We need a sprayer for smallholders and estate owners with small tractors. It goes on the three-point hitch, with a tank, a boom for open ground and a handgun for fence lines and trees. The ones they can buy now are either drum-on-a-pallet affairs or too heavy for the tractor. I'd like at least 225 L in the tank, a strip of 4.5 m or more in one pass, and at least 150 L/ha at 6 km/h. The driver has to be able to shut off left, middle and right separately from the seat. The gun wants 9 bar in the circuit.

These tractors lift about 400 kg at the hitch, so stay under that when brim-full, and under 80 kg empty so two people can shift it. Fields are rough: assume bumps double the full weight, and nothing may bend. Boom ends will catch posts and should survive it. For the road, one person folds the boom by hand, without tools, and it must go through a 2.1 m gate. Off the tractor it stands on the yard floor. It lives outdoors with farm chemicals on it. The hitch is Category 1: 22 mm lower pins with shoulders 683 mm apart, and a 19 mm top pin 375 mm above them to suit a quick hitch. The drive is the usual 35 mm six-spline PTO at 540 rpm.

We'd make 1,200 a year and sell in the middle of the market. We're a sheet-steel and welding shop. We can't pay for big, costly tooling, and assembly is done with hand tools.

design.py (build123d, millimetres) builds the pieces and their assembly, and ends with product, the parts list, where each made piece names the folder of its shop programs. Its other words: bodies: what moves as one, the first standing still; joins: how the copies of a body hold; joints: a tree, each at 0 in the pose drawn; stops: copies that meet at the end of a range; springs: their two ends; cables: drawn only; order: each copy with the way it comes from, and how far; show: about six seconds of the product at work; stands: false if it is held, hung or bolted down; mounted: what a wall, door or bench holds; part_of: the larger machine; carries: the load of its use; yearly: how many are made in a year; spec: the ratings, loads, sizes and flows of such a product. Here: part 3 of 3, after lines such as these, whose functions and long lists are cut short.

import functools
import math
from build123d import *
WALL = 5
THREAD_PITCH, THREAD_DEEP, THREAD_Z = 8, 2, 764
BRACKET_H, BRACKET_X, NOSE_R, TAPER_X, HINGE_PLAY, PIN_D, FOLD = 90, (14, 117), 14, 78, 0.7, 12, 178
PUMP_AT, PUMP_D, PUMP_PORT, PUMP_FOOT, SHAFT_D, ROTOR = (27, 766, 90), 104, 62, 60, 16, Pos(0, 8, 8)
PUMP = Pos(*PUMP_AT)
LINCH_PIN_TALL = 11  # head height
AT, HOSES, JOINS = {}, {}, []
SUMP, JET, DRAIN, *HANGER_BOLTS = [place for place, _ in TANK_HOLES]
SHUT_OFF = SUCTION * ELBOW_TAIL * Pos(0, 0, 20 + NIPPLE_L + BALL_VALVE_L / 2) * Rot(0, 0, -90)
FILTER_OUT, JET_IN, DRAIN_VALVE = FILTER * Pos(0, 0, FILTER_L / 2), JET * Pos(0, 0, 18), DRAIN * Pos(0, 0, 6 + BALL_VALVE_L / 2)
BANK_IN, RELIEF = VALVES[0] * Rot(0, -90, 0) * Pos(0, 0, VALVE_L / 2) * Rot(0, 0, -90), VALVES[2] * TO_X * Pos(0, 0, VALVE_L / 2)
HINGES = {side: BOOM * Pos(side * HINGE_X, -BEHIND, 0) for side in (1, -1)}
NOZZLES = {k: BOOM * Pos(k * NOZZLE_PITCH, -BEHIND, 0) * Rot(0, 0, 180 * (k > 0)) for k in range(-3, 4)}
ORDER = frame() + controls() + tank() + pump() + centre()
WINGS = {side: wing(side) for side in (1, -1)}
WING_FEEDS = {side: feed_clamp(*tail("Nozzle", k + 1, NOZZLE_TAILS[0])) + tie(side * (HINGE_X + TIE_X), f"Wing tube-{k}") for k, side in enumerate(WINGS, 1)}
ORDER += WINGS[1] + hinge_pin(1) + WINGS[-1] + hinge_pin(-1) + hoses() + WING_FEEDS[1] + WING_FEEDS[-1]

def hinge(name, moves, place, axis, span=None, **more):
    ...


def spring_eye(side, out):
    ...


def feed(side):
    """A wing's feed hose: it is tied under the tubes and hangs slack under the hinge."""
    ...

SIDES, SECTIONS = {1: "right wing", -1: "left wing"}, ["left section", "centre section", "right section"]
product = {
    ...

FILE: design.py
    "joins": [
        *[[f"Hitch leg-{k}", other, "weld"] for k in (1, 2) for other in ("Bridge-1", f"Gusset-{k}", "Cross tube-1")],
        *[[f"Gusset-{k}", other, "weld"] for k in (1, 2) for other in ("Bridge-1", "Cross tube-1")],
        *[[f"Lower pin-{k}", "Cross tube-1", "weld"] for k in (1, 2)],
        ["Mount lug-1", "Valve mount-1", "weld"], ["Drain boss-1", "Tank-1", "weld"], ["Lid gasket-1", "Lid-1", "press"],
        *[[f"R-clip-{k}", f"Clevis pin-{k}", "snap"] for k in (1, 2)],
        *[[f"Clevis pin-{k}", f"Outer bracket-{k}", "rests"] for k in (1, 2)],
        *[[f"Linch pin-{k}", pin, "rests"] for k, pin in enumerate(("Lower pin-1", "Lower pin-2", "Top pin-1"), 1)],  # its ring keeps it in
        *[[f"U-bolt-{k}", "Centre tube-1", "clamp"] for k in (1, 2)],  # nuts that clamp a boom tube take 6 N m, so that it isn't crushed
        # against the backing plate, by four bolts; the outer brackets and the nozzle straps grip their tubes likewise
        *[[f"Inner bracket-{k}", f"Wing tube-{k}", "clamp"] for k in (1, 2)],
        *JOINS,
    ],
    "joints": [
        # either wing folds to its stop; the one that is folded second rests on the other at 165 degrees
        *[hinge(body, body, HINGES[side], (0, 0, -side), [0, FOLD]) for side, body in SIDES.items()],
        *[hinge(body, body, AT["Lever"][k], (-1, 0, 0), [0, 90], holds_by=[f"Section valve-{k + 1}", f"Lever-{k + 1}"]) for k, body in enumerate(SECTIONS)],
        *[
            hinge(f"linch ring {k}", f"linch ring {k}", pin * Pos(0, 0, LINCH_PIN_TALL / 2), pin.x_axis.direction, [0, 170], holds_by=[f"Linch pin-{k}", f"Linch ring-{k}"])
            for k, pin in enumerate(AT["Linch pin"], 1)
        ],
        hinge("drain", "drain", DRAIN_VALVE, DRAIN_VALVE.x_axis.direction, [-90, 0], holds_by=["Ball valve-1", "Ball-1"]),
        hinge("shut-off", "shut-off", SHUT_OFF, SHUT_OFF.x_axis.direction, [0, 90], holds_by=["Ball valve-2", "Ball-2"]),
        hinge("pointer", "pointer", AT["Pointer"][0], (0, 1, 0), [0, 270], holds_by="load"),
        hinge("trigger", "trigger", AT["Trigger"][0], (1, 0, 0), [0, 8], holds_by="hand"),  # a spring in the gun returns it
        hinge("pto", "rotor", PUMP * ROTOR, (0, 1, 0), hosted=True),  # the tractor's PTO shaft carries the pump, and a chain to the tractor stops the arm
        hinge("relief", "knob", RELIEF, (-1, 0, 0), [0, 1440], type="screw", pitch=2),
        hinge("lid", "lid", AT["Lid"][0], (0, 0, 1), [0, 1440], type="screw", pitch=THREAD_PITCH, comes_out=True),
    ],
    "stops": [
        *[{"joint": body, "at": 0, "between": [f"Backing plate-{k}", f"Backing plate-{k + 2}"]} for k, body in enumerate(SIDES.values(), 1)],
        *[{"joint": body, "at": FOLD, "between": [f"Bolt M8x80-{k}", f"Bolt M8x45-{6 + 4 * k}"]} for k, body in enumerate(SIDES.values(), 1)],
    ],
    "springs": [
        {"copy": f"Spring-{k}", "from": ["frame", spring_eye(side, -1)], "to": [body, spring_eye(side, 1)]}
        for k, (side, body) in enumerate(SIDES.items(), 1)
    ],
    "cables": [feed(side) for side in SIDES],  # bought 13 mm hoses, 3 m long, that flex as the wings fold
    "order": ORDER,

    "show": [
        {"move": {"right wing": FOLD, **dict.fromkeys(SECTIONS, 90)}, "seconds": 1},
        {"move": {"left wing": 165}, "seconds": 0.8},  # it comes to rest on the right wing
        {"move": {"left wing": 0}, "seconds": 0.8},
        {"move": {"right wing": 0}, "seconds": 1},
        {"move": {"pto": 720, "pointer": 100, "relief": 360}, "seconds": 1, "steady": True},
        {"move": {"pto": 2160, "pointer": 70, **dict.fromkeys(SECTIONS, 0)}, "seconds": 2, "steady": True},
    ],
    "carries": [{"on": ["Tank-1"], "newtons": 2500}],
    "spec": {
        "size": [4877, None, None],
        "mates": [["Section valve-1", "1/2 NPT"], ["Pump-1", "3/4 NPT"]],
        "loads": [{"in": "Tank-1", "bar": 0.08}],  # it is vented, and bears only the liquid's head
        "flows": [{  # only the part after the pump is under pressure
            "of": "water", "bar": 10.3, "bore": 5, "open": {"shut-off": 0}, "shut": {"shut-off": 90},
            "in": list((SUMP * Pos(0, 0, -WALL)).position), "out": list((NOZZLES[0] * Pos(0, 0, -50)).position),
        }],
    },

    "stands": False,  # at work it hangs on the hitch; unhitched, it stands on its channels
    "part_of": "tractor",  # it is an implement that the tractor carries and drives
    "mounted": ["Lower pin-1", "Lower pin-2", "Top pin-1"],
}
